# Servo tightening spindle, drive module

**Who needs it**
- A firm that rents bolting stations to gearbox and axle plants. Stations move from site to site, and the spindles get hard use.
- We need 400 a year.

**What it must do**
- Tighten to 52 N m, held for up to a second, with 18 N m r.m.s. over a cycle.
- Run bolts down at 480 rpm and turn endlessly both ways.
- Turn smoothly at low speed for the final angle.
- Carry a 0.5 kg socket or coupling without dropping it.

**Size and mass**
- Spindles stand in a row at 65 mm centres.
- At most 500 mm long, with connectors but without plugs.
- Nothing more than 70 mm from the output axis.
- At most 5.5 kg.

**What it must fit**
- The separate torque-measuring module is its only support. That module has an internal M54 x 1 thread 12 mm long, a 44 mm centring collar and a half-inch square socket to ISO 1174. The two are joined on the bench at 160 N m, with a 50 mm spanner.
- The amplifier is in the cabinet: 230 V three-phase supply, 320 V link, 5 A rated, 15 A peak. It reads a resolver (7 V, 10 kHz), a thermistor and a 1-Wire memory that holds the calibration.
- Station cables end in M23 plugs, one for power (five pins and earth) and one for signals (12 pins).

**Environment and safety**
- Indoors, with oil mist and splashes: IP54.
- Creepage to IEC 60664-1.
- Earth bond of 0.1 ohm or less to every housing.

**Service**
- Site fitters must be able to renew the lubricant with spanners, on the bench, without opening the motor.

# The design

## What the bolt asks of the drive

The peak of 52 N m lasts a second and sizes the teeth, pins and magnets. The 18 N m r.m.s. sizes the copper and the heat path. The 65 mm centres hold the body to about 60 mm, so torque has to come from length or from gearing.

A motor that fits has a rotor of 25 mm and a stack of 150 mm, and gives 2.05 N m at peak. I size the alternatives from that.

| Layout | At the brief's limits | Result |
|---|---|---|
| Direct drive | 150 x 52 / 2.05 = 3,800 mm of stack | far too long |
| One planetary stage, 7:1 | 52 / (7 x 0.95) = 7.8 N m, so 570 mm of stack | over 500 mm |
| Motor folded beside the gearing | 27 + 28 + 28 = 83 mm from axis to motor top | over 70 mm |
| Two stages in line, 28:1 | 441 mm overall | chosen |

At 28:1 and an assumed 90% efficiency, that motor would give 2.05 x 28 x 0.9 = 51.7 N m at the output, 0.3 short. The rotor turns at 13,500 rpm for 482 rpm at the square. The amplifier's 5 A gives a third of the peak, which would be 17.2 N m, 0.8 short. So the stack is 160 mm long and the motor gives 2.05 x 160 / 150 = 2.19 N m, for 55.1 and 18.4 N m at the square; that costs 10 mm of length and lifts the back-EMF to 238 V.

## One ring that hands its torque to the nose

Both stages run in one ring of 72 teeth, module 0.6. The first has a 12-tooth sun and 30-tooth planets (7:1), the second a 24-tooth sun and 24-tooth planets (4:1). With the stages swapped, the small sun would do the heavy work, at about a quarter more flank stress for the same face width.

The ring is cut directly into the gear housing, which also carries the M54 nose thread. The gears' reaction therefore goes straight into the next module, and the M48 x 1 joints behind it carry only the motor's 2 N m of torque. A separate hardened ring would bear more, but it would need its own wall and key inside a 54 mm housing. The price is soft teeth: I estimate 540 MPa on the ring's flanks, and 730 where the load bunches up, against 800 for this steel. The motor's own 55.1 N m would make that 750. Flank life is still to be worked out and tested before release; if it falls short, the teeth must be nitrided.

## Planets, pins and bearings

Each second-stage planet loads its pin with 52 / (3 x 0.0144) = 1,200 N, or 600 N a mesh. A cage holds these 5 mm pins at both ends. Each of the planet's two needle bearings takes 600 N, 4.8 mm from its cheek, which bends the pin to 600 x 4.8 / 12.3 = 235 MPa. That is low for a hardened roller, which breaks above 2,000 MPa.

The first stage has about 360 N a pin, so there the pins stand out from a plate on one side: 360 x 5.9 / 12.3 = 173 MPa.

The first carrier and the second sun are one piece, steadied by a pilot in a bronze bush. The output turns in two 17 x 30 x 7 mm ball bearings, 13 mm apart. A socket's 5 N at the square's tip loads the nearer one with 5 x 45.5 / 13 = 18 N, against a static rating of about 2,500 N; no side load is rated.

## A motor that does not cog

A slotted stator would put more flux through its coils, but its teeth would tug at the magnets in the slow final turn. I use a slotless winding in a plain steel shell. Its section is 621 mm²; at an estimated 0.17 T and 20 A/mm², both r.m.s., 2.19 N m needs 250 mm² of copper before the winding factor. The magnets' true field has to be worked out before the winding is ordered.

At 15 A and 13,500 rpm the back-EMF is about 2.19 / 15 x 1,414 x 1.155 = 238 V between lines, under the 320 V link.

Six poles keep the shell thin. Even 0.25 T over half a pole gives only 0.25 x 10.2 / 4.95 = 0.5 T in it, and 0.8 T at the keying notch, where 3.2 mm is left; two poles would give three times that.

Each 10.9 g magnet pulls outward with about 0.0109 x 0.0102 x 1,414² = 220 N, so an aramid band backs up the glue. Band to winding leaves 0.5 mm. The front rotor bearing is fixed; a wave spring loads the rear one with 33 N and takes up heat growth.

## Getting the leads past the shaft

Two M23 flanges side by side measure 54 mm over their rounded corners. On the rear face they would fill it and block the way to the resolver, which has to be aligned to the magnets. The receptacles go in a box on top instead, facing fore and aft, and the box ends 61 mm above the axis.

The phase leads run in an insulating tube through a 7 mm channel, 18 mm above the axis, and so pass over the rear bearing and the resolver. The thermistor lead has its own channel below. A rubber disc keeps slack leads off the shaft. The memory's board sits inside the rear cover. No lead crosses a moving joint.

## Pieces and processes

At 400 a year, bar and tube work needs no costly tooling. Only the laminations, at 128,000 a year, earn a press tool.

| Pieces | Material | Process, and what it asks |
|---|---|---|
| Motor tube, rear housing, rear cover | aluminium 6061-T6 | turned, drilled, painted, the rear housing also milled; earth faces bare |
| Saddle, connector box | aluminium 6061-T6 | milled; rounded inside corners |
| Front shield | steel C45 | turned; four holes for a pin spanner |
| Short ring, gear housing | 42CrMo4 | turned, flats milled; ring teeth shaped last, into a 7 mm run-out groove |
| Rotor shaft, output carrier | 42CrMo4 | turned, hardened locally, ground; the carrier's windows milled |
| Input sun, planets, first carrier | 16MnCr5 | hobbed, 0.1 mm case, ground; a 15 mm neck on the carrier lets the hob run out |
| Laminations | M400-50A | stamped, bonded |
| Stack end rings; end washer | PET; spring steel | laser cut |
| Gasket, lead guard | NBR | laser cut |
| Rating plate | aluminium 5052-H32 | laser cut, rolled |
| Balance rings; bearing spacers | brass C360; 11SMnPb30 | turned |
| Memory board | FR4 | etched, populated |

Bought: winding, magnets, resolver, bearings, pins, seals, receptacles, springs and screws.

## Building it, and greasing it later

1. Bond the stator, slip the insulating sleeve over its end turns and slide it all into the tube from the rear, along a keying pin.
2. Balance the rotor, fit it to the front shield, and screw both in from the front.
3. Fit the rear housing, then align and lock the resolver. Add the saddle and box, crimp the power leads, plug in the board and close the cover.
4. Build the gear unit nose down, pack it with grease and shut it with the short ring.
5. Screw the gear unit to the motor, turning the square until the sun meshes.
6. To carry a socket, drive the locking pin through it and the square; drive the pin out before the measuring module is screwed on.

The short ring's two joints have low-strength thread lock and open cold. With spanners on its 53 mm flats and the housing's 50 mm flats, the gears lie open and the motor stays shut.

## Check against the brief

| Target | Verdict |
|---|---|
| 52 N m peak | 55.1 calculated; a second's hold at 20 A/mm² warms the copper by about 3 K, but the buyer must confirm that the amplifier gives 15 A that long; motor torque, efficiency and ring teeth to be tested |
| 18 N m r.m.s. | 0.73 x 28 x 0.9 = 18.4 calculated at the amplifier's 5 A, but only 18 if the efficiency is 88%; efficiency, current and heating to be tested; any shortfall needs a longer stack, for which 59 mm is left |
| 480 rpm, both ways | met, 482 |
| Smooth slow turning | no slots to cog; gear ripple to be tested |
| 0.5 kg socket | 5 N against a 3 mm locking pin that shears at 6,300 N, through the socket's cross hole and the square; a ball plunger of 15 to 25 N pushes sideways and can let go at a knock; the pin stays out when the measuring module is screwed on; pull-off to be tested |
| 65 mm centres | met: under 57 mm wide over the plate's rivets |
| 500 mm long | met, 441 |
| 70 mm from the axis | met, 63 at the box's top corners |
| 5.5 kg | estimated at 4.3 to 4.7; to be weighed |
| Nose, square, spanner, M23 plugs | drawn to size: M54 x 1 by 12 mm, 44 mm bore, 12.65 mm square, 50 mm flats, six and 12 pins; the bore's tolerance must be set to the collar's; as only support, the nose bears under 5.5 x 9.8 x 0.42 = 23 N m, or 2 MPa |
| Resolver, thermistor, memory | resolver (7 V, 10 kHz) and thermistor met; memory not yet, as the board's memory chip is not drawn and must be added |
| IP54 | lip seals, O-rings, a gasket and sealant; to be tested |
| Creepage | met around the winding, 4 mm against 3.2; the end turns pass 2 mm from the tube, which is under 3.2, so an insulating sleeve lines the tube from the stack to the rear housing and leaves the end ring's 4 mm as the shortest way; in the winding's bore the brass balance rings pass at (26 - 24) / 2 = 1 mm, where no sleeve fits, so the winding is ordered with potting over all its copper, to be tested at high voltage on every motor; the power receptacle's contacts are drawn 5 - 2.8 = 2.2 mm apart, so its maker must show enough creepage for 320 V, or it must change |
| Earth, 0.1 ohm | to be tested on every unit |
| Greasing on the bench | met, by opening a joint |

Trade-offs I accept:
- The unhardened ring has the least margin of the gears; whether it is enough stays open.
- There is no grease port.
- There is no brake; the amplifier stops the motor.
- Motor current only cross-checks the torque, so shut-off relies on the measuring module.

design.py (build123d, millimetres) builds the pieces and their assembly, and ends with product, the parts list, where each made piece names the folder of its shop programs. Its other words: bodies: what moves as one, the first standing still; joins: how the copies of a body hold; joints: a tree, each at 0 in the pose drawn; couples: gears, screws, belts and cables; cables: drawn only; order: each copy with the way it comes from, and how far; show: about six seconds of the product at work; stands: false if it is held, hung or bolted down; mounted: what a wall, door or bench holds; planet: wheels on a carrier; part_of: the larger machine; in_place: wound, tied or threaded where it sits; yearly: how many are made in a year; spec: the ratings, loads, sizes and flows of such a product; drives: what moves each axis; tools: tool points with their payload. Part 1 of 2:

FILE: design.py
"""Inline servo tightening spindle: slotless brushless motor, resolver, two planetary stages, 1/2 inch square drive."""
import math

from build123d import *


# Round pieces are built along their own Z, from their rear end, with Y up. X_ names are stations along the spindle.
# A profile lists corners as (diameter, z) or (diameter, z, chamfer); a groove is (diameter, from z, width),
# and a neck is a groove with a corner radius.

# ---- Body
BODY_D = 56
AXIS_Z = BODY_D / 2
X_TUBE, X_BAND, X_RING, X_GEAR, X_NOSE, X_TIP = 50, 275, 283, 324, 405, 420
SEAM = 0.2
LEAD_IN = 0.5
DRILL_POINT = math.tan(math.radians(20)) / 2  # a 140 degree point's height, by its diameter
NEAR_SIDE = 180  # angles run from the far side over the top

# ---- Housing joint: M48 x 1 behind a pilot with an O-ring
JOINT_D, JOINT_PITCH = 48, 1
PILOT_D, PILOT_L, PILOT_PLAY = 49, 5, 0.04
SPIGOT_D, SPIGOT_L = PILOT_D - PILOT_PLAY, 13
RELIEF_D, RELIEF_W = 46.4, 2
SOCKET_PILOT_L, SOCKET_L, SOCKET_RELIEF_D, SOCKET_RELIEF_W = 6, 16.5, 48.4, 2.5
CORD, GLAND_W, GLAND_DEPTH = 1.5, 2, 1.2  # O-rings are squeezed by a fifth
GLAND_D, GLAND_AT = PILOT_D - 2 * GLAND_DEPTH, 2.5
MOUTH_FLARE, MOUTH_L = 0.9, 1.2  # ISO 3601-2: an O-ring is led in at 20 degrees
SPANNER_HOLES, SPANNER_HOLE_D, SPANNER_HOLE_R, SPANNER_HOLE_L = 4, 4, 15.5, 6  # a pin spanner turns the front shield

# ---- Bearings, seals and circlips: bore, outside, width
MOTOR_BEARING, OUTPUT_BEARING, NEEDLE_BEARING = (8, 22, 7), (17, 30, 7), (5, 9, 9)
NEEDLES, NEEDLE_D, CUP_WALL = 10, 1.5, 0.5
MOTOR_SEAL, OUTPUT_SEAL = (8, 24, 7), (17, 30, 7)
SHIM = (5, 10, 0.5)
# The wave spring is squeezed by 3.5 to 33 N; 0.4 of length tolerance, 0.1 of bearing play and 0.2 of heat leave 26 N at least
WAVE_SPRING, WAVE_GAP, WAVE_SHEET, WAVE_TURNS, WAVE_BITE = (17.8, 21.6, 7), 3.5, 0.25, 4, 0.1  # bore, outside, free height; the gap that it works in
BUSH, BUSH_FLANGE_D, BUSH_FLANGE_T = (4, 8, 8), 12, 2
# DIN 471 and DIN 472: groove diameter, thickness, ring width, lug height, plier hole, gap
SHAFT_CLIP_8, SHAFT_CLIP_17 = (7.6, 0.8, 1.5, 3.2, 1.2, 1.8), (16.2, 1, 2.3, 3.8, 1.7, 3.3)
BORE_CLIP_30 = (31.4, 1.2, 3, 4.8, 2, 5.5)
SHIELD_RING, SHIELD_RING_GAP = (19.1, 22.6, 1), 5  # without lugs, so it clears the rotor's circlip
CLIP_PLAY = 0.1
PRESS, PIN_PRESS, BEARING_PRESS = 0.03, 0.02, 0.005  # interference of the balance rings and the bush, which is sold s7; of pins and needle cups; of a k5 journal
MOTOR_JOURNAL_D, OUTPUT_JOURNAL_D = MOTOR_BEARING[0] + BEARING_PRESS, OUTPUT_BEARING[0] + BEARING_PRESS
PIN_HOLE_D, PLANET_BORE = NEEDLE_BEARING[0] - PIN_PRESS, NEEDLE_BEARING[1] - PIN_PRESS
BUSH_SEAT_D = BUSH[1]  # ISO 2795: an H7 seat closes the bush's bore to H7
X_REAR_BEARING, X_FRONT_BEARING, X_MOTOR_SEAL = 61, 270, 282
X_OUTPUT_BEARINGS, X_OUTPUT_SEAL = (371, 384), 393.5
SPACER_L = X_OUTPUT_BEARINGS[1] - X_OUTPUT_BEARINGS[0] - OUTPUT_BEARING[2]
INNER_SPACER, OUTER_SPACER = (17.1, 20, SPACER_L), (27, 29.9, SPACER_L)
SPACER_RIB_D, SPACER_RIB_AT = 20.6, 1  # a rib in the outer spacer keeps the inner one in line until the shaft comes

# ---- Motor: six poles, eighteen lapped coils in a slotless shell
X_STACK, STACK_L = 90, 160
LAMINATION = (39, 48.9, 0.5)
LAMINATIONS = round(STACK_L / LAMINATION[2])
STATOR_BORE = LAMINATION[1] + 0.1  # the stator slides in cold, in epoxy; cured at 130 C, the bond is never in tension
STATOR_PIN_D, STATOR_PIN_L, STATOR_PIN_ANGLE, X_STATOR_PIN = 2, 5, 315, X_STACK + 3  # clocks the stator's leads, and keys it
CLEAT_W, CLEAT_FLOOR, CLEAT_R = STATOR_PIN_D + 0.2, AXIS_Z - STATOR_PIN_L - 0.3, 0.4  # lines the stack up, and runs on that pin
END_RING = (39, 48.3, 4)  # with the liner, 4 of creepage from winding to stack: IEC 60664-1 asks 3.2 at 320 V
LINER = (38.4, 38.9, STACK_L + 2 * END_RING[2])
END_SLEEVE = (48.4, 48.9, 20.5)  # lines the tube from the stack to the rear housing, as the end turns pass 2 from it
WINDING_BORE, WINDING_D, COILS = 26, 38.3, 18
END_TURN_D, END_TURN_L, FRONT_TURN_L = 45, 12, 4
X_WINDING = X_STACK - END_RING[2] - END_TURN_L
THERMISTOR_D, THERMISTOR_L, THERMISTOR_R, THERMISTOR_ANGLE = 3.5, 9, 17, 270
SEGMENTS, POLES = 3, 6
SEGMENT_PITCH, SEGMENT_GAP = STACK_L / SEGMENTS, 0.2  # glue fills the gaps between the magnets and the balance rings
SEGMENT_L = SEGMENT_PITCH - SEGMENT_GAP
MAGNET_BORE, MAGNET_D, MAGNET_W, BAND_D, GLUE = 18, 24, 8.8, 25, 0.05
CORE_D = MAGNET_BORE - 4 * GLUE  # the shaft is the magnets' back iron
BALANCE_RING = (11, MAGNET_D, 6)
BALANCE_HOLES, BALANCE_HOLE_D, BALANCE_HOLE_L = 8, 3, 1  # the balancer drills them deeper, each by 4 mm or 2 g mm at most
RESOLVER_BORE, RESOLVER_ROTOR_D, RESOLVER_D, RESOLVER_L, RESOLVER_GAP, X_RESOLVER = 6, 15, 26.5, 16, 0.3, 39
NUT_PITCH, NUT_AF, NUT_T = 0.75, 10, 3

# ---- Gears: 7 to 1 and 4 to 1 in one ring, which is cut in the gear housing; pairs are (first stage, second stage)
# At 52 N m the second sun, 14.4 by 18.5 wide, has 600 N a mesh and 930 MPa on its flanks, 1260 where its twist piles the load up;
# the first has 1240, of the 1500 that their case bears. The ring has 540, 730 at worst, of the 800 that 42CrMo4 bears as sold.
MODULE, PRESSURE_ANGLE, SHIFT, BACKLASH = 0.6, 20, 0.3, 0.025
SUN_TEETH, RING_TEETH, PLANETS = (12, 24), 72, 3
PLANET_TEETH = [(RING_TEETH - teeth) // 2 for teeth in SUN_TEETH]
STAGE_RATIO = [1 + RING_TEETH / teeth for teeth in SUN_TEETH]
ORBIT = [MODULE * (RING_TEETH + teeth) / 4 for teeth in SUN_TEETH]
SUN_D, PLANET_D = [MODULE * (teeth + 2 + 2 * SHIFT) for teeth in SUN_TEETH], [MODULE * (teeth + 2 - 2 * SHIFT) for teeth in PLANET_TEETH]
RING_TIP_D, RING_ROOT_D = MODULE * (RING_TEETH - 2), MODULE * (RING_TEETH + 2.5 - 2 * SHIFT)
PLANET_W, PIN_L, NECK_D, CARRIER_D = (10, 18.5), (15.8, 27.8), (5.9, 13), (35.5, 40)
PIN_D, PIN_LEAD_IN, PIN_VENT_D, END_PLAY, TOOTH_CHAMFER = NEEDLE_BEARING[0], 0.3, 3, 0.1, 0.3
CUP_SUNK = 0.2  # a needle cup lies below its planet's face, and takes no thrust
X_RING_GEAR, RING_TEETH_END, RUN_OUT_D, RUN_OUT_L = 307.5, 53, 44.8, 7
END_WASHER = (13, 44.3, 1)
COLLAR_L, COLLAR_BORE = END_WASHER[2], END_WASHER[1] + 0.2
X_FIRST_PLANET = X_RING_GEAR + COLLAR_L + END_PLAY
X_FIRST_CARRIER = X_FIRST_PLANET + PLANET_W[0] + END_PLAY + SHIM[2]
X_CAGE, CAGE_L, CHEEK_T, CAGE_BORE = 336.5, 30, 5, 17
WINDOW_W, WINDOW_L, WINDOW_R, WINDOW_FLOOR = 21, PLANET_W[1] + 2 * END_PLAY, 3, 4  # the floors meet inside the cage's bore
X_SECOND_PLANET = X_CAGE + CHEEK_T + END_PLAY
PIN_SEAT = (6, PIN_L[1] + 0.5)  # the depths at which the pins stop
X_SUN, SUN_HUB_D, SUN_HUB_L, SUN_BORE_D, CROSS_PIN_D, CROSS_PIN_AT = 291, 10, 9.5, 6, 2, 6.3

# ---- Short ring, gear housing and stub
RING_FLATS_AF, RING_FLATS_TURN = 53, 42  # two, for the spanner that holds against the gear housing's
GEAR_D = 54
FLATS_AF, FLATS_L, FLATS_RUN_OUT, FLATS_TURN = 50, 19, 2, 110  # ISO 272, for a 50 mm spanner
# This is the spindle's motor and gear module. The torque transducer, with a cable of its own, and the output head are
# further modules, which screw onto the nose and take the stub; the controller shuts off on that transducer.
NOSE_D, NOSE_PITCH, NOSE_L, NOSE_RELIEF_D, NOSE_RELIEF_W = 54, 1, 12, 52.4, 4  # M54 x 1, drawn up to 160 N m
NOSE_BORE_D, NOSE_BORE_L = 44, 4  # centres the next module
STUB_D, SQUARE_AF, SQUARE_L = 16, 12.65, 13.5  # ISO 1174 1/2 inch square drive
LOCK_PIN_D, LOCK_PIN_L, LOCK_PIN_AT = 3, 20, 8  # keeps a socket or coupling on the square; it is out when the next module takes the stub
CARRIER_TURN = FLATS_TURN + 360 / RING_TEETH

# ---- Connector block
X_BLOCK, BLOCK_L, BLOCK_R, SADDLE_TOP, SADDLE_LAND = 27.5, 40, 3, 34.9, 0.3
SADDLE_H = SADDLE_TOP - math.sqrt(AXIS_Z**2 - (BLOCK_L / 2) ** 2) - SADDLE_LAND
BOX_W, BOX_H, BOX_FLANGE_T, BOX_EDGE, NOTCH_AT, NOTCH_R = 36, 26, 2.5, 0.5, 13.5, 3
BLOCK_SCREW_PITCH, BLOCK_SCREW_L, M3_CLEAR, M25_CLEAR = 33, 25, 3.4, 2.9
BLOCK_WASHER = (3.2, 5.5, 0.45)  # its teeth bite into a bare land and bond the box to the housing
WIRE_WINDOW, WIRE_ROOM = (25, 31, 5.5), (22, 28, 4.5)  # length, width, corner radius
RIM_H, RIM_PLAY, ROOF_T = 2, 0.2, 2.5
REBATE, GASKET_ROOM, GASKET_W, GASKET_T = (30, 36, 8), (25.2, 31.2, 5.6), 1.7, 1  # the gasket lies inside the screws
FLANGE_CORD, FLANGE_GLAND_D, SEAL_DEPTH = 1, 22.6, 0.8  # box and flanges seat on metal, with their seals squeezed by a fifth
BOX_Z = AXIS_Z + SADDLE_TOP
RECEPTACLE_H, RECEPTACLE_BORE = BOX_H / 2, 20
FLANGE_W, FLANGE_T, FLANGE_R, FLANGE_PITCH = 25, 2.5, 2.5, 19.8  # M23 square flange
COUPLING_D, COUPLING_L, SIGNAL_L, POWER_L = 23, 9, 20, 28  # M23 x 1
SHELL_D, SHELL_MOUTH_D, INSERT_D, INSERT_TAIL, INSERT_SUNK, PIN_SUNK, CRIMP_L = 21.5, 20.4, 17, 5, 7, 1, 3
SHELL_WAIST_D, SHELL_TAIL = 18.6, 3  # the shell is rolled into its flange
SIGNAL_PINS, SIGNAL_PIN_D = [(6.2, 10 + 40 * k) for k in range(9)] + [(2.4, 90 + 120 * k) for k in range(3)], 1
POWER_PINS, POWER_PIN_D = [(5, 60 * k) for k in range(6)], 2
EARTH_PIN, EARTH_LINK_W, EARTH_LINK_T = 2, 1.6, 0.4  # the receptacle links this contact to its shell

# ---- Rear housing, cover and board
COVER_D, COVER_T, COVER_L, COVER_PLAY = 44, 6.5, 12, 0.06
ROOM_D, ROOM_END, COVER_RECESS_D, COVER_FLOOR = 35, 27.5, 30, 7
X_COVER_SCREW, COVER_SCREW_ANGLES, COVER_SCREW_L, COVER_GROOVE_D = 3.7, (30, 150, 270), 5, 42
X_COVER_GLAND = 9.3
X_LOCK_SCREW, LOCK_SCREW_L, LOCK_RECESS_D, LOCK_RECESS_L = 44, 10, 3.2, 3.5
X_TUBE_SCREW, TUBE_SCREW_ANGLES, TUBE_SCREW_L, TUBE_SCREW_HEAD, TUBE_SCREW_SUNK = 54.3, (45, 135, 225, 315), 8, 5.6, 0.15
REAR_PILOT_D, REAR_PILOT_L, RAMP_L = 51, 7, 3  # the O-ring passes 0.7 clear of the screws' holes, and a ramp of 18 degrees squeezes it
X_REAR_GLAND, ABUTMENT_D = 64, 18
OPENING_D, OPENING_FLOOR, CHANNEL_D, CHANNEL_R, X_CHANNEL_END = 14, 15.5, 7, 18, 33  # the leads' way
LEAD_SLEEVE, SLEEVE_SUNK = (5, 6, 44), 3  # a stiff tube in the winding's head takes the phases, and the channel slides over it
SENSOR_CHANNEL_D, X_SENSOR_CHANNEL_END = 4, 24  # the thermistor's lead has a way of its own, across the axis from the phases
X_GUARD, GUARD_D, GUARD_T, GUARD_GROOVE_D = 29, 27.8, 3, 28.4  # keeps the leads off the turning shaft
RESOLVER_LEAD_D, RESOLVER_LEAD_R, RESOLVER_LEAD_ANGLE = 1.8, 11, 250
SPOT_D, SPOT_H, BLOCK_THREAD_L = 5, 19, 7.5
X_EARTH, EARTH_Y, EARTH_H, EARTH_PAD_W, EARTH_SCREW_L, TAG_T, TAG_BEND, TAG_TAIL = 22, 11, 22.5, 7, 6, 0.3, 4.5, 7.5
EARTH_WASHER = (3.1, 6.2, 0.8)
X_PLATE, PLATE_L, PLATE_T, PLATE_FROM, PLATE_ARC = 9, 40, 0.5, NEAR_SIDE + 10, 62
RIVET_D, RIVET_L, RIVET_CLEAR, RIVET_ANGLES = 1.6, 4, 1.8, (4, PLATE_ARC - 4)
BOARD_D, BOARD_T, BOARD_HOLE_D, BOARD_SCREW_X, BOARD_SPACER = 29, 1.6, 2.2, 11, (2.2, 4, 3)
X_BOARD = COVER_FLOOR + BOARD_SPACER[2]
SOCKETS = {"Harness": (12, 0, 7), "Resolver": (6, -3, -7), "Thermistor": (2, 5, -7)}  # JST SH: ways, x, y
SOCKET_W, SOCKET_H, SOCKET_DEEP, PLUG_H = 2.9, 4.25, 3, 6.3

# ---- Tapped holes: thread, core drill, thread depth, drilled depth
BLOCK_TAP, EARTH_TAP, TUBE_TAP = (3, 2.5, BLOCK_THREAD_L, 8.3), (3, 2.5, 5.8, 6.6), (2.5, 2.05, 6.5, 7.8)
FLANGE_TAP, BOARD_TAP, PULLER_TAP = (2.5, 2.05, 6.3, 7.3), (2, 1.6, 4.2, 5.4), (3, 2.5, 4.5, 5.6)


def spigot_grooves(shoulder, way):
    """O-ring gland and thread relief of a spigot that points that way from its shoulder."""
    return [(GLAND_D, shoulder + way * GLAND_AT - GLAND_W / 2, GLAND_W), (RELIEF_D, shoulder + way * (PILOT_L + RELIEF_W / 2) - RELIEF_W / 2, RELIEF_W)]


def spigot(shoulder, way, length):
    pilot_end = shoulder + way * PILOT_L
    return [(SPIGOT_D, shoulder), (SPIGOT_D, pilot_end, 0.4), (JOINT_D, pilot_end), (JOINT_D, shoulder + way * length, 0.7)][::way]


def socket(mouth, way, depth):
    pilot_end = mouth + way * SOCKET_PILOT_L
    return [(PILOT_D + MOUTH_FLARE, mouth), (PILOT_D, mouth + way * MOUTH_L), (PILOT_D, pilot_end), (JOINT_D, pilot_end), (JOINT_D, mouth + way * depth)][::way]


def clip_groove(clip, z):
    return (clip[0], z, clip[1] + CLIP_PLAY)


def bushing(sizes, edge):
    """Outside and bore of a plain ring with its edges broken."""
    bore, outside, length = sizes
    return [(outside, 0, edge), (outside, length, edge)], [(bore, 0, edge), (bore, length, edge)]


# ---- Turned profiles
COVER_OUT = [(COVER_D - COVER_PLAY, 0, LEAD_IN), (COVER_D - COVER_PLAY, COVER_T, 0.4), (ROOM_D - COVER_PLAY, COVER_T), (ROOM_D - COVER_PLAY, COVER_L, LEAD_IN)]
COVER_BORE = [(0, 0), (0, COVER_FLOOR), (COVER_RECESS_D, COVER_FLOOR), (COVER_RECESS_D, COVER_L, 0.3)]
COVER_GROOVES = [(COVER_GROOVE_D, X_COVER_SCREW - 1.6, 3.2), (ROOM_D - 2 * GLAND_DEPTH, X_COVER_GLAND - GLAND_W / 2, GLAND_W)]

REAR_L, WAVE_SEAT, RESOLVER_SEAT = X_REAR_BEARING + MOTOR_BEARING[2] + 1, X_REAR_BEARING - WAVE_GAP, X_RESOLVER + RESOLVER_L
REAR_SPIGOT_D, REAR_LAND_D = REAR_PILOT_D - PILOT_PLAY, PILOT_D - 0.1
REAR_OUT = [(BODY_D, 0, 1), (BODY_D, X_TUBE), (REAR_SPIGOT_D, X_TUBE), (REAR_SPIGOT_D, X_TUBE + REAR_PILOT_L, 0.3), (REAR_LAND_D, X_TUBE + REAR_PILOT_L), (REAR_LAND_D, REAR_L, LEAD_IN)]
REAR_BORE = [(COVER_D, 0, LEAD_IN), (COVER_D, COVER_T), (ROOM_D + MOUTH_FLARE, COVER_T), (ROOM_D, COVER_T + MOUTH_L), (ROOM_D, ROOM_END), (RESOLVER_D, ROOM_END, LEAD_IN),
             (RESOLVER_D, RESOLVER_SEAT), (ABUTMENT_D, RESOLVER_SEAT), (ABUTMENT_D, WAVE_SEAT), (MOTOR_BEARING[1], WAVE_SEAT), (MOTOR_BEARING[1], REAR_L, LEAD_IN)]
REAR_GROOVES = [(GLAND_D, X_REAR_GLAND - GLAND_W / 2, GLAND_W)]
REAR_RECESSES = [(GUARD_GROOVE_D, X_GUARD - CLIP_PLAY, GUARD_T + 2 * CLIP_PLAY)]

TUBE_L, STATOR_SEAT, TUBE_LAND_D = X_BAND - X_TUBE, X_STACK + STACK_L + END_RING[2] - X_TUBE, JOINT_D - JOINT_PITCH
TUBE_OUT = [(BODY_D, 0), (BODY_D, TUBE_L, SEAM)]
TUBE_BORE = [(REAR_PILOT_D, 0, 0.3), (REAR_PILOT_D, REAR_PILOT_L), (STATOR_BORE, REAR_PILOT_L + RAMP_L), (STATOR_BORE, STATOR_SEAT), (TUBE_LAND_D, STATOR_SEAT),
             (TUBE_LAND_D, TUBE_L - SOCKET_L), *socket(TUBE_L, -1, SOCKET_L)]
TUBE_RECESSES = [(SOCKET_RELIEF_D, TUBE_L - SOCKET_L, SOCKET_RELIEF_W)]

X_SHIELD = X_BAND - SPIGOT_L
SHIELD_SHOULDER, SHIELD_L, SHIELD_HOLLOW_D = X_RING - X_SHIELD, X_RING + SPIGOT_L - X_SHIELD, 38
# the wave spring holds the front bearing against its circlip, so the circlip's play lies behind the bearing
SHIELD_SEAT, SHIELD_SEAL_SEAT = X_FRONT_BEARING - CLIP_PLAY - X_SHIELD, X_MOTOR_SEAL - X_SHIELD
SHIELD_FLOOR = SHIELD_SEAL_SEAT + MOTOR_SEAL[2] + 1
SHIELD_OUT = [*spigot(SPIGOT_L, -1, SPIGOT_L), (BODY_D, SPIGOT_L, SEAM), (BODY_D, SHIELD_SHOULDER, SEAM), *spigot(SHIELD_SHOULDER, 1, SPIGOT_L)]
SHIELD_BORE = [(SHIELD_HOLLOW_D, 0, LEAD_IN), (SHIELD_HOLLOW_D, SHIELD_SEAT - 3), (ABUTMENT_D, SHIELD_SEAT - 3), (ABUTMENT_D, SHIELD_SEAT), (MOTOR_BEARING[1], SHIELD_SEAT),
               (MOTOR_BEARING[1], SHIELD_SEAL_SEAT, 0.4), (MOTOR_SEAL[1], SHIELD_SEAL_SEAT), (MOTOR_SEAL[1], SHIELD_FLOOR, LEAD_IN),
               (SHIELD_HOLLOW_D, SHIELD_FLOOR), (SHIELD_HOLLOW_D, SHIELD_L, LEAD_IN)]
SHIELD_GROOVES = spigot_grooves(SPIGOT_L, -1) + spigot_grooves(SHIELD_SHOULDER, 1)
SHIELD_RECESSES = [clip_groove(SHIELD_RING[1:], SHIELD_SEAT + MOTOR_BEARING[2])]

RING_L, RING_WEB, RING_WEB_D = X_GEAR - X_RING, X_RING_GEAR - 0.2 - X_RING, 38
RING_OUT = [(BODY_D, 0, SEAM), (BODY_D, RING_L, 0.4)]
RING_BORE = [*socket(0, 1, SOCKET_L), (RING_WEB_D, SOCKET_L, LEAD_IN), (RING_WEB_D, RING_WEB, LEAD_IN), *socket(RING_L, -1, RING_L - RING_WEB)]
RING_RECESSES = [(SOCKET_RELIEF_D, SOCKET_L - SOCKET_RELIEF_W, SOCKET_RELIEF_W), (SOCKET_RELIEF_D, RING_WEB, SOCKET_RELIEF_W)]

GEAR_SHOULDER, GEAR_L, GEAR_FLOOR = X_GEAR - X_RING_GEAR, X_NOSE - X_RING_GEAR, RING_TEETH_END + RUN_OUT_L
GEAR_SEAT, GEAR_SEAL_SEAT, GEAR_LAND_D = X_OUTPUT_BEARINGS[1] + OUTPUT_BEARING[2] - X_RING_GEAR, X_OUTPUT_SEAL - X_RING_GEAR, 27
NOSE_FROM = GEAR_L - NOSE_L
NOSE_RELIEF = [(GEAR_D, NOSE_FROM - NOSE_RELIEF_W), (NOSE_RELIEF_D, NOSE_FROM - NOSE_RELIEF_W + 1.5), (NOSE_RELIEF_D, NOSE_FROM - 0.8), (NOSE_D, NOSE_FROM)]
GEAR_OUT = [*spigot(GEAR_SHOULDER, -1, GEAR_SHOULDER), (GEAR_D, GEAR_SHOULDER, LEAD_IN), *NOSE_RELIEF, (NOSE_D, GEAR_L, 0.7)]
GEAR_BORE = [(COLLAR_BORE, 0, 0.3), (COLLAR_BORE, COLLAR_L), (RING_TIP_D, COLLAR_L, TOOTH_CHAMFER), (RING_TIP_D, GEAR_FLOOR),
             (OUTPUT_BEARING[1], GEAR_FLOOR, LEAD_IN), (OUTPUT_BEARING[1], GEAR_SEAT), (GEAR_LAND_D, GEAR_SEAT),
             (GEAR_LAND_D, GEAR_SEAL_SEAT), (OUTPUT_SEAL[1], GEAR_SEAL_SEAT), (OUTPUT_SEAL[1], GEAR_L - NOSE_BORE_L, LEAD_IN), (NOSE_BORE_D, GEAR_L - NOSE_BORE_L), (NOSE_BORE_D, GEAR_L, LEAD_IN)]
GEAR_GROOVES = spigot_grooves(GEAR_SHOULDER, -1)
GEAR_RECESSES = [(RUN_OUT_D, RING_TEETH_END, RUN_OUT_L), clip_groove(BORE_CLIP_30, X_OUTPUT_BEARINGS[0] - BORE_CLIP_30[1] - CLIP_PLAY - X_RING_GEAR)]

SPACER_OUT = bushing(OUTER_SPACER, 0.3)[0]
SPACER_BORE = [(OUTER_SPACER[0], 0, 0.3), (OUTER_SPACER[0], SPACER_RIB_AT), (SPACER_RIB_D, SPACER_RIB_AT, LEAD_IN),
               (SPACER_RIB_D, SPACER_L - SPACER_RIB_AT, LEAD_IN), (OUTER_SPACER[0], SPACER_L - SPACER_RIB_AT), (OUTER_SPACER[0], SPACER_L, 0.3)]

X_SHAFT, NUT_RELIEF_W, RESOLVER_SEAT_D = 34, 1.5, RESOLVER_BORE - 0.02
SHAFT_L, WAIST_D, BALANCE_SEAT_D, SUN_SEAT_D = X_SUN + SUN_HUB_L - 0.5 - X_SHAFT, 10.6, BALANCE_RING[0] + PRESS, SUN_BORE_D - 0.02
SHAFT_STEPS = [(RESOLVER_BORE, X_SHAFT), (RESOLVER_SEAT_D, X_RESOLVER + NUT_RELIEF_W), (MOTOR_JOURNAL_D, RESOLVER_SEAT), (WAIST_D, X_REAR_BEARING + MOTOR_BEARING[2]),
               (BALANCE_SEAT_D, X_STACK - BALANCE_RING[2]), (CORE_D, X_STACK), (BALANCE_SEAT_D, X_STACK + STACK_L), (WAIST_D, X_STACK + STACK_L + BALANCE_RING[2]),
               (MOTOR_JOURNAL_D, X_FRONT_BEARING), (SUN_SEAT_D, X_SUN)]
SHAFT_SEATS = [(d, x - X_SHAFT, end - X_SHAFT) for (d, x), end in zip(SHAFT_STEPS, [x for _, x in SHAFT_STEPS[1:]] + [X_SHAFT + SHAFT_L])]
SHAFT_CHAMFERS = [(LEAD_IN, 0), (0, 0), (0.3, 0), (0.3, 0), (0.2, 0), (0.3, 0.3), (0, 0.2), (0, 0.3), (0, 0.7), (0, 0.4)]
SHAFT_OUT = [corner for (d, z0, z1), (c0, c1) in zip(SHAFT_SEATS, SHAFT_CHAMFERS) for corner in ((d, z0, c0), (d, z1, c1))]
SHAFT_THREAD_L = X_RESOLVER - X_SHAFT
SHAFT_GROOVES = [(4.8, SHAFT_THREAD_L, NUT_RELIEF_W), clip_groove(SHAFT_CLIP_8, X_FRONT_BEARING + MOTOR_BEARING[2] - X_SHAFT)]
X_SEGMENTS = [X_STACK + SEGMENT_GAP / 2 + k * SEGMENT_PITCH for k in range(SEGMENTS)]

SUN_FROM, SUN_L = X_FIRST_PLANET - END_PLAY - X_SUN, X_FIRST_PLANET + PLANET_W[0] - 0.4 - X_SUN
SUN_OUT = [(SUN_HUB_D, 0, 0.3), (SUN_HUB_D, SUN_HUB_L - 0.5), (NECK_D[0], SUN_HUB_L + 4), (NECK_D[0], SUN_FROM), (SUN_D[0], SUN_FROM), (SUN_D[0], SUN_L, TOOTH_CHAMFER)]
SUN_BORE = [(SUN_BORE_D, 0, 0.3), (SUN_BORE_D, SUN_HUB_L), (0, SUN_HUB_L + DRILL_POINT * SUN_BORE_D), (0, SUN_L)]

PLATE_W, PLATE_RIM_W, PLATE_FACE_D, HOB_ROOM = 7, 4.8, 28, 15  # a hob of 36 runs out clear of the plate's bevel
JOURNAL_D, JOURNAL_L = BUSH[0] - 0.03, 6
SECOND_SUN_FROM = PLATE_W + HOB_ROOM
SECOND_SUN_TO = SECOND_SUN_FROM + PLANET_W[1] + 1
FIRST_CARRIER_L = SECOND_SUN_TO + JOURNAL_L
FIRST_CARRIER_OUT = [(CARRIER_D[0], 0, LEAD_IN), (CARRIER_D[0], PLATE_RIM_W), (PLATE_FACE_D, PLATE_W), (SUN_D[1], PLATE_W), (SUN_D[1], SECOND_SUN_TO, TOOTH_CHAMFER),
                     (JOURNAL_D, SECOND_SUN_TO), (JOURNAL_D, FIRST_CARRIER_L, 0.4)]
FIRST_CARRIER_NECKS = [(NECK_D[1], PLATE_W, HOB_ROOM, 1), (3.6, SECOND_SUN_TO, 1.2, 0.5)]  # room for the hob and the wheel
SUN_GAP = [180 / teeth for teeth in SUN_TEETH]  # from a tooth to the next gap

X_BUSH = X_FIRST_CARRIER + SECOND_SUN_TO + END_PLAY
OUTPUT_L, OUTPUT_SHOULDER, OUTPUT_JOURNAL_END, BUSH_SEAT = X_TIP - X_CAGE, X_OUTPUT_BEARINGS[0] - X_CAGE, X_NOSE - 2 - X_CAGE, X_BUSH + BUSH_FLANGE_T - X_CAGE
OUTPUT_OUT = [(CARRIER_D[1], 0, LEAD_IN), (CARRIER_D[1], CAGE_L, LEAD_IN), (INNER_SPACER[1], CAGE_L), (INNER_SPACER[1], OUTPUT_SHOULDER, 0.3), (OUTPUT_JOURNAL_D, OUTPUT_SHOULDER),
              (OUTPUT_JOURNAL_D, OUTPUT_JOURNAL_END - 1.5), (STUB_D, OUTPUT_JOURNAL_END), (STUB_D, OUTPUT_L, 1)]
OUTPUT_BORE = [(CAGE_BORE, 0, LEAD_IN), (CAGE_BORE, BUSH_SEAT), (BUSH_SEAT_D, BUSH_SEAT, LEAD_IN), (BUSH_SEAT_D, BUSH_SEAT + BUSH[2]), (0, BUSH_SEAT + BUSH[2] + DRILL_POINT * BUSH[1]), (0, OUTPUT_L)]
OUTPUT_GROOVES = [clip_groove(SHAFT_CLIP_17, X_OUTPUT_BEARINGS[1] + OUTPUT_BEARING[2] - X_CAGE)]
LOCK_PIN_Z = OUTPUT_L - SQUARE_L + LOCK_PIN_AT


# ---- Sketches and places
def polar(radius, angle):
    return radius * math.cos(math.radians(angle)), radius * math.sin(math.radians(angle))


def outline(outside, bore=None):
    """The (diameter, z) points round a half section, outside first, with the chamfers cut."""
    corners = outside + (bore or [(0, outside[0][1]), (0, outside[-1][1])])[::-1]
    points = []
    for k, (d, z, *edge) in enumerate(corners):
        if not any(edge):
            points.append((d, z))
            continue
        for other in (corners[k - 1], corners[(k + 1) % len(corners)]):
            part = edge[0] / math.hypot((other[0] - d) / 2, other[1] - z)
            points.append((d + (other[0] - d) * part, z + (other[1] - z) * part))
    return points


def half_section(outside, bore=None, grooves=(), recesses=(), necks=()):
    with BuildSketch(Plane.XZ) as section:
        with BuildLine():
            Polyline([(d / 2, z) for d, z in outline(outside, bore)], close=True)
        make_face()
        for cuts, side in ((grooves, Align.MIN), (recesses, Align.MAX)):
            for d, z, width in cuts:
                with Locations((d / 2, z)):
                    Rectangle(BODY_D, width, align=(side, Align.MIN), mode=Mode.SUBTRACT)
        for d, z, width, radius in necks:
            with Locations((d / 2, z)):
                RectangleRounded(BODY_D, width, radius, align=(Align.MIN, Align.MIN), mode=Mode.SUBTRACT)
    return section.sketch


def flank(teeth, shift, thinning, low_d, high_d):
    """(radius, half the tooth's angle) up one involute flank."""
    pitch_r, pressure = MODULE * teeth / 2, math.radians(PRESSURE_ANGLE)
    base_r = pitch_r * math.cos(pressure)
    at_base = (MODULE * (math.pi / 2 + 2 * shift * math.tan(pressure)) - thinning) / (2 * pitch_r) + math.tan(pressure) - pressure
    first = max(low_d / 2, base_r)
    radii = [first + (high_d / 2 - first) * (k / 4) ** 1.5 for k in range(5)]
    return [(r, math.degrees(at_base - math.tan(math.acos(base_r / r)) + math.acos(base_r / r))) for r in radii]


def tooth_gaps(teeth, shift):
    """The gaps of a spur gear that has a tooth on +X."""
    root_r, half_pitch = MODULE * (teeth / 2 - 1.25 + shift), 180 / teeth
    side = [(r, half_pitch - half) for r, half in flank(teeth, shift, BACKLASH, 2 * root_r, MODULE * (teeth + 2.2 + 2 * shift))]
    foot = polar(root_r, 0.6 * side[0][1])
    with BuildSketch() as gap:
        with BuildLine():
            Spline([polar(*point) for point in side])
            Line(polar(*side[0]), foot)
            mirror(about=Plane.XZ)
            Line(foot, (foot[0], -foot[1]))
            ThreePointArc(polar(*side[-1]), (side[-1][0], 0), polar(side[-1][0], -side[-1][1]))
        make_face()
    with BuildSketch() as gaps:
        with PolarLocations(0, teeth, half_pitch):
            add(gap.sketch)
    return gaps.sketch


RING_FLANK = flank(RING_TEETH, -SHIFT, -BACKLASH, RING_TIP_D - 0.2, RING_ROOT_D)


def ring_gaps():
    """The gaps of the ring gear, which has one on +X."""
    with BuildSketch() as gap:
        with BuildLine():
            ThreePointArc([polar(*point) for point in (RING_FLANK[0], RING_FLANK[3], RING_FLANK[4])])
            mirror(about=Plane.XZ)
            for r, half in (RING_FLANK[0], RING_FLANK[4]):
                Line(polar(r, half), polar(r, -half))
        make_face()
    with BuildSketch() as gaps:
        with PolarLocations(0, RING_TEETH):
            add(gap.sketch)
    return gaps.sketch


def radial(z, angle, radius):
    """A place on a round piece, with its Z pointing outward."""
    return Rot(0, 0, angle) * Pos(radius, 0, z) * Rot(0, 90, 0)


def station(x, turn=0, radius=0):
    """A place on the spindle, with its Z pointing to the nose."""
    return Location(Plane.YZ) * Pos(0, AXIS_Z, x) * Rot(0, 0, turn) * Pos(radius, 0, 0)


def square(pitch):
    return [(a * pitch / 2, b * pitch / 2) for a, b in ((-1, -1), (1, -1), (1, 1), (-1, 1))]


def from_above(x, y, height):
    """A place on top of the rear housing, with its Z up."""
    return Pos(y, height, x) * Rot(-90, 0, 0)


BASE = (Align.CENTER, Align.CENTER, Align.MIN)
HANGING = (Align.CENTER, Align.CENTER, Align.MAX)
BLOCK_SCREWS = [(X_BLOCK + x, y) for x, y in square(BLOCK_SCREW_PITCH)]
BOX_ENDS = [Location(Plane((way * BLOCK_L / 2, 0, RECEPTACLE_H), (0, way, 0), (way, 0, 0))) for way in (1, -1)]


def tapped(tap):
    """The room of a blind tapped hole, down from z = 0."""
    thread, core, thread_depth, depth = tap
    with BuildPart() as room:
        revolve(half_section([(core, -depth), (core, -thread_depth), (thread, -thread_depth), (thread, 0)]), Axis.Z)
    return room.part


def drilled(d, depth):
    """The room of a drilled hole, down from z = 0, with the drill's point."""
    with BuildPart() as room:
        revolve(half_section([(d, -depth), (d, 0)], [(0, -depth - 0.3 * d), (0, 0)]), Axis.Z)
    return room.part


def pin_seat(depth):
    """The room of a planet's pin, up from z = 0: lead-in, seat, shoulder, and a vent through which it is driven out."""
    with BuildPart() as room:
        revolve(half_section([(PIN_HOLE_D + 2 * PIN_LEAD_IN, 0), (PIN_HOLE_D, PIN_LEAD_IN), (PIN_HOLE_D, depth), (PIN_VENT_D, depth), (PIN_VENT_D, depth + 2)]), Axis.Z)
    return room.part


def spanner_flat(across, end):
    """The room of a flat on +X, which runs out round at z = end."""
    with BuildPart() as room:
        with BuildSketch(Plane.XZ):
            with Locations((across / 2, end)):
                RectangleRounded(BODY_D / 4, 2 * FLATS_L, FLATS_RUN_OUT, align=(Align.MIN, Align.MAX))
        extrude(amount=BODY_D / 4, both=True)
    return room.part


def ring(sizes, edge=0):
    with BuildPart() as plain:
        revolve(half_section(*bushing(sizes, edge)), Axis.Z)
    return plain.part


# ---- Rear end
def make_rear_cover():
    hole, puller = tapped(BOARD_TAP), tapped(PULLER_TAP)
    with BuildPart() as cover:
        revolve(half_section(COVER_OUT, COVER_BORE, COVER_GROOVES), Axis.Z)
        with Locations((-BOARD_SCREW_X, 0, COVER_FLOOR), (BOARD_SCREW_X, 0, COVER_FLOOR)):
            add(hole, mode=Mode.SUBTRACT)
        # a screw in the middle draws the cover out
        add(puller, rotation=(180, 0, 0), mode=Mode.SUBTRACT)
    return cover.part


def make_rear_housing():
    block_hole, earth_hole, tube_hole = tapped(BLOCK_TAP), tapped(EARTH_TAP), tapped(TUBE_TAP)
    channel, sensor_channel = drilled(CHANNEL_D, REAR_L - X_CHANNEL_END), drilled(SENSOR_CHANNEL_D, REAR_L - X_SENSOR_CHANNEL_END)
    with BuildPart() as housing:
        revolve(half_section(REAR_OUT, REAR_BORE, REAR_GROOVES, REAR_RECESSES), Axis.Z)
        # the leads pass over the bearing and the resolver, and up into the saddle
        with Locations(from_above(X_BLOCK, 0, AXIS_Z)):
            Cylinder(OPENING_D / 2, AXIS_Z - OPENING_FLOOR, align=HANGING, mode=Mode.SUBTRACT)
        with Locations((0, CHANNEL_R, REAR_L)):
            add(channel, mode=Mode.SUBTRACT)
            CounterSinkHole(CHANNEL_D / 2, CHANNEL_D / 2 + LEAD_IN, CHANNEL_D, 90)
        with Locations((*polar(THERMISTOR_R, THERMISTOR_ANGLE), REAR_L)):
            add(sensor_channel, mode=Mode.SUBTRACT)
            CounterSinkHole(SENSOR_CHANNEL_D / 2, SENSOR_CHANNEL_D / 2 + LEAD_IN, SENSOR_CHANNEL_D, 90)
        with Locations([from_above(x, y, SPOT_H) for x, y in BLOCK_SCREWS]):
            Cylinder(SPOT_D / 2, AXIS_Z, align=BASE, mode=Mode.SUBTRACT)
            add(block_hole, mode=Mode.SUBTRACT)
        # bare pad for the earth tag
        with BuildSketch(Plane(from_above(X_EARTH + TAG_BEND / 2, EARTH_Y, EARTH_H))):
            SlotCenterToCenter(TAG_BEND, EARTH_PAD_W, rotation=90)
        extrude(amount=AXIS_Z, mode=Mode.SUBTRACT)
        with Locations(from_above(X_EARTH, EARTH_Y, EARTH_H)):
            add(earth_hole, mode=Mode.SUBTRACT)
        with Locations([radial(X_TUBE_SCREW, angle, REAR_SPIGOT_D / 2) for angle in TUBE_SCREW_ANGLES]):
            add(tube_hole, mode=Mode.SUBTRACT)
        # set screws for the cover and the resolver
        with Locations([radial(X_COVER_SCREW, angle, AXIS_Z) for angle in COVER_SCREW_ANGLES]):
            Hole(1.5, AXIS_Z - COVER_GROOVE_D / 2)
        with Locations(radial(X_LOCK_SCREW, NEAR_SIDE, AXIS_Z)):
            CounterBoreHole(1.5, LOCK_RECESS_D / 2, LOCK_RECESS_L, AXIS_Z - RESOLVER_ROTOR_D / 2)
        with Locations([radial(X_PLATE + PLATE_L / 2, PLATE_FROM + angle, AXIS_Z) for angle in RIVET_ANGLES]):
            Hole(RIVET_D / 2, RIVET_L + 0.5)
    return housing.part


def make_lead_guard():
    with BuildPart() as guard:
        with BuildSketch():
            Circle(GUARD_D / 2)
            with Locations((GUARD_D / 2, 0)):
                SlotCenterToCenter(GUARD_D - 2 * RESOLVER_LEAD_R, RESOLVER_LEAD_D, mode=Mode.SUBTRACT)
        extrude(amount=GUARD_T)
    return guard.part


def make_rating_plate():
    with BuildPart() as plate:
        revolve(half_section(*bushing((BODY_D, BODY_D + 2 * PLATE_T, PLATE_L), 0)), Axis.Z, PLATE_ARC)
        with Locations([radial(PLATE_L / 2, angle, AXIS_Z) for angle in RIVET_ANGLES]):
            Hole(RIVET_CLEAR / 2, 2 * PLATE_T)
    return plate.part


def make_memory_board():
    with BuildPart() as board:
        with BuildSketch():
            Circle(BOARD_D / 2)
            with Locations((-BOARD_SCREW_X, 0), (BOARD_SCREW_X, 0)):
                Circle(BOARD_HOLE_D / 2, mode=Mode.SUBTRACT)
        extrude(amount=BOARD_T)
    return board.part


def make_saddle():
    """Bedded on the rear housing in flange sealant; its top is at z = 0."""
    with BuildPart() as saddle:
        with BuildSketch():
            RectangleRounded(BLOCK_L, BLOCK_L, BLOCK_R)
            RectangleRounded(*WIRE_WINDOW, mode=Mode.SUBTRACT)
            with Locations(square(BLOCK_SCREW_PITCH)):
                Circle(M3_CLEAR / 2, mode=Mode.SUBTRACT)
        extrude(amount=-SADDLE_H)
        with BuildSketch():
            RectangleRounded(*REBATE)
        extrude(amount=-SEAL_DEPTH, mode=Mode.SUBTRACT)
        with Locations((0, 0, -SADDLE_TOP)):
            Cylinder(BODY_D / 2, 2 * BLOCK_L, rotation=(0, 90, 0), mode=Mode.SUBTRACT)
    return saddle.part


GASKET = (GASKET_ROOM[0] + 2 * GASKET_W, GASKET_ROOM[1] + 2 * GASKET_W, GASKET_ROOM[2] + GASKET_W)


def make_box_gasket():
    with BuildPart() as gasket:
        with BuildSketch():
            RectangleRounded(*GASKET)
            RectangleRounded(*GASKET_ROOM, mode=Mode.SUBTRACT)
        extrude(amount=GASKET_T)
    return gasket.part


RIM = (WIRE_WINDOW[0] - RIM_PLAY, WIRE_WINDOW[1] - RIM_PLAY, WIRE_WINDOW[2] - RIM_PLAY / 2)


def make_connector_box():
    hole = tapped(FLANGE_TAP)
    with BuildPart() as box:
        with BuildSketch():
            RectangleRounded(BLOCK_L, BLOCK_L, BLOCK_R)
        extrude(amount=BOX_FLANGE_T)
        # the corners are relieved for the screws' heads
        with BuildSketch(Plane.XY.offset(BOX_FLANGE_T)) as cross:
            Rectangle(BLOCK_L, 2 * NOTCH_AT)
            Rectangle(2 * NOTCH_AT, BOX_W)
            fillet([v for v in cross.vertices() if abs(abs(v.X) - NOTCH_AT) + abs(abs(v.Y) - NOTCH_AT) < 0.01], NOTCH_R)
        extrude(amount=BOX_H - BOX_FLANGE_T)
        chamfer(box.faces().sort_by(Axis.Z)[-1].edges(), BOX_EDGE)
        # a rim centres it in the saddle
        with BuildSketch():
            RectangleRounded(*RIM)
        extrude(amount=-RIM_H)
        with BuildSketch(Plane.XY.offset(-RIM_H)):
            RectangleRounded(*WIRE_ROOM)
        extrude(amount=RIM_H + BOX_H - ROOF_T, mode=Mode.SUBTRACT)
        with Locations(square(BLOCK_SCREW_PITCH)):
            Hole(M3_CLEAR / 2, BOX_FLANGE_T)
        with Locations(BOX_ENDS):
            CounterBoreHole(RECEPTACLE_BORE / 2, FLANGE_GLAND_D / 2, SEAL_DEPTH, BLOCK_L / 2)
            with Locations(square(FLANGE_PITCH)):
                add(hole, mode=Mode.SUBTRACT)
    return box.part


# ---- Motor
def make_motor_tube():
    with BuildPart() as tube:
        revolve(half_section(TUBE_OUT, TUBE_BORE, recesses=TUBE_RECESSES), Axis.Z)
        with Locations([radial(X_TUBE_SCREW - X_TUBE, angle, AXIS_Z) for angle in TUBE_SCREW_ANGLES]):
            CounterSinkHole(M25_CLEAR / 2, TUBE_SCREW_HEAD / 2 + TUBE_SCREW_SUNK, 4, 90)
        with Locations(radial(X_STATOR_PIN - X_TUBE, STATOR_PIN_ANGLE, AXIS_Z)):
            Hole(STATOR_PIN_D / 2, STATOR_PIN_L)
    return tube.part


def notched_ring(sizes):
    bore, outside, thickness = sizes
    with BuildPart() as notched:
        with BuildSketch():
            Circle(outside / 2)
            Circle(bore / 2, mode=Mode.SUBTRACT)
            with Locations((CLEAT_FLOOR, 0)):
                RectangleRounded(2 * CLEAT_W, CLEAT_W, CLEAT_R, align=(Align.MIN, Align.CENTER), mode=Mode.SUBTRACT)
        extrude(amount=thickness)
    return notched.part


def make_lamination():
    return notched_ring(LAMINATION)


def make_stack_end_ring():
    return notched_ring(END_RING)


def make_rotor_shaft():  # one piece with the magnets' core; the seal's track is induction hardened
    with BuildPart() as shaft:
        revolve(half_section(SHAFT_OUT, grooves=SHAFT_GROOVES), Axis.Z)
        with Locations(radial(X_SUN + CROSS_PIN_AT - X_SHAFT, 0, 0)):
            Hole(CROSS_PIN_D / 2, SUN_HUB_D)
    return shaft.part


BALANCE_ANGLES = [k * 360 / BALANCE_HOLES for k in range(BALANCE_HOLES)]


def make_balance_ring():
    hole = drilled(BALANCE_HOLE_D, BALANCE_HOLE_L)
    with BuildPart() as balance:
        revolve(half_section(*bushing(BALANCE_RING, 0.3)), Axis.Z)
        with Locations([radial(BALANCE_RING[2] / 2, angle, BALANCE_RING[1] / 2) for angle in BALANCE_ANGLES]):
            add(hole, mode=Mode.SUBTRACT)
    return balance.part


def make_front_shield():
    hole = drilled(SPANNER_HOLE_D, SPANNER_HOLE_L)
    with BuildPart() as shield:
        revolve(half_section(SHIELD_OUT, SHIELD_BORE, SHIELD_GROOVES, SHIELD_RECESSES), Axis.Z)
        with Locations((0, 0, SHIELD_FLOOR)):
            with PolarLocations(SPANNER_HOLE_R, SPANNER_HOLES):
                add(hole, mode=Mode.SUBTRACT)
    return shield.part


def make_short_ring():
    flat = spanner_flat(RING_FLATS_AF, FLATS_L)
    with BuildPart() as adapter:
        revolve(half_section(RING_OUT, RING_BORE, recesses=RING_RECESSES), Axis.Z)
        with PolarLocations(0, 2):
            add(flat, mode=Mode.SUBTRACT)
    return adapter.part


# ---- Gear unit
def make_gear_housing():
    flat = spanner_flat(FLATS_AF, GEAR_SHOULDER + FLATS_L)
    with BuildPart() as housing:
        revolve(half_section(GEAR_OUT, GEAR_BORE, GEAR_GROOVES, GEAR_RECESSES), Axis.Z)
        with PolarLocations(0, 6):
            add(flat, mode=Mode.SUBTRACT)
        # the ring's teeth are cut last, in the steel as sold, so no quench moves them
        extrude(ring_gaps(), amount=RING_TEETH_END, dir=(0, 0, 1), mode=Mode.SUBTRACT)
    return housing.part


def make_input_sun():
    with BuildPart() as sun:
        revolve(half_section(SUN_OUT, SUN_BORE), Axis.Z)
        extrude(Pos(0, 0, SUN_FROM) * tooth_gaps(SUN_TEETH[0], SHIFT), amount=SUN_L, dir=(0, 0, 1), mode=Mode.SUBTRACT)
        with Locations(radial(CROSS_PIN_AT, 0, 0)):
            Hole(CROSS_PIN_D / 2, SUN_HUB_D)
    return sun.part


def planet(stage):
    with BuildPart() as gear:
        revolve(half_section(*bushing((PLANET_BORE, PLANET_D[stage], PLANET_W[stage]), TOOTH_CHAMFER)), Axis.Z)
        extrude(tooth_gaps(PLANET_TEETH[stage], -SHIFT), amount=PLANET_W[stage], dir=(0, 0, 1), mode=Mode.SUBTRACT)
    return gear.part


def make_first_planet():
    return planet(0)


def make_second_planet():
    return planet(1)


def make_first_carrier():  # one piece with the second sun
    seat = pin_seat(PIN_SEAT[0])
    with BuildPart() as carrier:
        revolve(half_section(FIRST_CARRIER_OUT, necks=FIRST_CARRIER_NECKS), Axis.Z)
        extrude(Pos(0, 0, SECOND_SUN_FROM) * tooth_gaps(SUN_TEETH[1], SHIFT), amount=FIRST_CARRIER_L, dir=(0, 0, 1), mode=Mode.SUBTRACT)
        with PolarLocations(ORBIT[0], PLANETS, SUN_GAP[1]):
            add(seat, mode=Mode.SUBTRACT)
    return carrier.part

def make_output_carrier():
    seat = pin_seat(PIN_SEAT[1])
    with BuildPart() as carrier:
        revolve(half_section(OUTPUT_OUT, OUTPUT_BORE, OUTPUT_GROOVES), Axis.Z)
        fillet(carrier.edges().filter_by(GeomType.CIRCLE).filter_by(lambda edge: abs(2 * edge.radius - CAGE_BORE) < 0.01).sort_by(Axis.Z)[-1], 0.5)
        # a cage carries the pins at both ends; its cheeks guide the planets, whose straight teeth give no thrust
        with BuildSketch(*[Plane(radial(CHEEK_T + WINDOW_L / 2, k * 360 / PLANETS, WINDOW_FLOOR)) for k in range(PLANETS)]):
            RectangleRounded(WINDOW_L, WINDOW_W, WINDOW_R)
        extrude(amount=CARRIER_D[1], mode=Mode.SUBTRACT)
        with PolarLocations(ORBIT[1], PLANETS):
            add(seat, mode=Mode.SUBTRACT)
        with BuildSketch(Plane.XY.offset(OUTPUT_L)):
            Circle(STUB_D)
            Rectangle(SQUARE_AF, SQUARE_AF, mode=Mode.SUBTRACT)
        extrude(amount=-SQUARE_L, mode=Mode.SUBTRACT)
        with Locations(radial(LOCK_PIN_Z, 0, SQUARE_AF / 2)):
            Hole(LOCK_PIN_D / 2, STUB_D)
    return carrier.part


def make_end_washer():
    return ring(END_WASHER)


def make_inner_spacer():
    return ring(INNER_SPACER, 0.3)


def make_outer_spacer():
    with BuildPart() as spacer:
        revolve(half_section(SPACER_OUT, SPACER_BORE), Axis.Z)
    return spacer.part


# ---- Bought parts
def make_winding():
    length = END_TURN_L + LINER[2] + FRONT_TURN_L
    with BuildPart() as winding:
        revolve(half_section([(END_TURN_D, 0, 0.5), (END_TURN_D, END_TURN_L, 1.5), (WINDING_D, END_TURN_L), (WINDING_D, length, 2)], [(WINDING_BORE, 0, 1), (WINDING_BORE, length, 1)]), Axis.Z)
        # the valleys between the lapped coils
        with Locations((0, 0, END_TURN_L)):
            with PolarLocations(WINDING_D / 2, COILS):
                Box(1.5, 0.8, length, align=BASE, mode=Mode.SUBTRACT)
        with PolarLocations(END_TURN_D / 2, COILS):
            Box(1.5, 0.8, END_TURN_L, align=BASE, mode=Mode.SUBTRACT)
        with Locations(polar(THERMISTOR_R, THERMISTOR_ANGLE)):
            Hole(THERMISTOR_D / 2 + GLUE, THERMISTOR_L)
        with Locations((0, CHANNEL_R)):
            Hole(LEAD_SLEEVE[1] / 2 + GLUE, SLEEVE_SUNK)
    return winding.part


def make_thermistor():
    with BuildPart() as bead:
        Cylinder(THERMISTOR_D / 2, THERMISTOR_L, align=BASE)
        fillet(bead.edges().filter_by(GeomType.CIRCLE), 0.6)
    return bead.part


def make_magnet():
    with BuildPart() as magnet:
        with BuildSketch():
            Circle(MAGNET_D / 2)
            Circle(MAGNET_BORE / 2, mode=Mode.SUBTRACT)
            Rectangle(MAGNET_D, MAGNET_W, align=(Align.MIN, Align.CENTER), mode=Mode.INTERSECT)
        extrude(amount=SEGMENT_L)
    return magnet.part


def make_resolver_rotor():
    """Rotary transformer and lamination pack on one sleeve."""
    with BuildPart() as rotor:
        revolve(half_section(*bushing((RESOLVER_BORE, RESOLVER_ROTOR_D, RESOLVER_L), 0.3), grooves=[(10, 6, 2)]), Axis.Z)
    return rotor.part


def make_resolver_stator():
    bore = RESOLVER_ROTOR_D + 2 * RESOLVER_GAP
    with BuildPart() as stator:
        revolve(half_section(*bushing((bore, RESOLVER_D - 0.02, RESOLVER_L), 0.4), recesses=[(22, 6, 2)]), Axis.Z)
    return stator.part


def bearing_rings(sizes, inner_d):
    """Inner ring with its raceway, and outer ring with its shields and its row of balls."""
    bore, outside, width = sizes
    land, gap, ball = outside - 3, inner_d + 0.5, 0.3 * (outside - bore)
    row = (inner_d + ball) / 2 - 0.6
    with BuildPart() as inner:
        revolve(half_section(*bushing((bore, inner_d, width), 0.3)), Axis.Z)
        with Locations((0, 0, width / 2)):
            Torus(row, ball / 2 + 0.02, mode=Mode.SUBTRACT)
    with BuildPart() as outer:
        revolve(half_section([(outside, 0, 0.3), (outside, width, 0.3)], [(land, 0), (land, 0.3), (gap, 0.3), (gap, width - 0.3), (land, width - 0.3), (land, width)]), Axis.Z)
        with Locations((0, 0, width / 2)):
            Torus(row, ball / 2)
    return inner.part, outer.part


def make_needle_cup():
    bore, outside, width = NEEDLE_BEARING
    with BuildPart() as cup:
        Cylinder(outside / 2, width)
        fillet(cup.edges().filter_by(GeomType.CIRCLE), 0.8 * CUP_WALL)
        Cylinder(outside / 2 - CUP_WALL, width - 2 * CUP_WALL, mode=Mode.SUBTRACT)
        Cylinder(bore / 2 + 0.2 * NEEDLE_D, width, mode=Mode.SUBTRACT)  # the lips keep the cage in
    return Pos(0, 0, width / 2) * cup.part


def make_needles():
    bore, _, width = NEEDLE_BEARING
    middle, room = (bore + NEEDLE_D) / 2, width - 2 * CUP_WALL
    with BuildPart() as cage:
        Cylinder(middle + 0.25 * NEEDLE_D, room - 0.2)
        Cylinder(middle - 0.2 * NEEDLE_D, room, mode=Mode.SUBTRACT)
        with PolarLocations(middle, NEEDLES):
            Cylinder(NEEDLE_D / 2 - 0.01, room - 0.4 * NEEDLE_D - 0.6)
    return Pos(0, 0, width / 2) * cage.part


def lip_seal(sizes):
    """Its air side is at z = 0."""
    r, room, width = sizes[0] / 2, (sizes[1] - sizes[0]) / 2, sizes[2]
    case = [(0.93, 0), (1, 0.1), (1, 0.9), (0.93, 1), (0.76, 1), (0.72, 0.95), (0.72, 0.28)]
    lip = [(0.3, 0.28), (0.25, 0.42), (0.3, 0.56), (0.3, 0.76), (0.36, 0.8), (0.36, 0.88), (0.3, 0.95), (0.23, 0.95), (0, 0.72), (0.205, 0.28), (0.22, 0)]
    with BuildPart() as seal:
        with BuildSketch(Plane.XZ):
            with BuildLine():
                Polyline(*[(r + a * room, b * width) for a, b in case], *[(r + a * width, b * width) for a, b in lip], close=True)
            make_face()
            with Locations((r + 0.34 * width, 0.66 * width)):
                Circle(0.07 * width)  # garter spring
        revolve(axis=Axis.Z)
    return seal.part


def o_ring(bore, cord=CORD):
    with BuildPart() as seal:
        Torus((bore + cord) / 2, cord / 2)
    return seal.part


def make_wave_spring():
    pitch = (WAVE_GAP + 2 * WAVE_BITE - WAVE_SHEET / 2) / WAVE_TURNS
    wave = (pitch - WAVE_SHEET / 2) / 2
    rims = [Edge.make_spline([(*polar(d / 2, a), wave + wave * math.cos(math.radians(3 * a))) for a in range(0, 360, 10)], periodic=True) for d in WAVE_SPRING[:2]]
    turn = extrude(Face.make_surface_from_curves(*rims), amount=WAVE_SHEET, dir=(0, 0, 1), mode=Mode.PRIVATE)
    with BuildPart() as spring:
        with Locations([Pos(0, 0, k * pitch) * Rot(0, 0, 60 * k) for k in range(WAVE_TURNS)]):
            add(turn)
    return spring.part


def bore_circlip(clip):
    groove, thickness, width, lug, hole, gap = clip
    outer = groove / 2
    reach, across = outer - lug + hole, gap / 2 + hole
    turn = math.asin(across / reach)
    with BuildPart() as circlip:
        with BuildSketch():
            Circle(outer + width)
            with Locations((0, -0.2 * width)):
                Circle(outer - 0.8 * width, mode=Mode.SUBTRACT)
            with Locations(Rot(0, 0, math.degrees(turn)) * Pos(-gap / 4, -outer)):
                Rectangle(2 * hole + gap / 2, 2 * lug)
            mirror(about=Plane.YZ)
            Circle(outer, mode=Mode.INTERSECT)
            Rectangle(gap, groove, align=(Align.CENTER, Align.MAX), mode=Mode.SUBTRACT)
            with Locations([(side * across, -reach * math.cos(turn)) for side in (-1, 1)]):
                Circle(hole / 2, mode=Mode.SUBTRACT)
        extrude(amount=thickness)
    return circlip.part
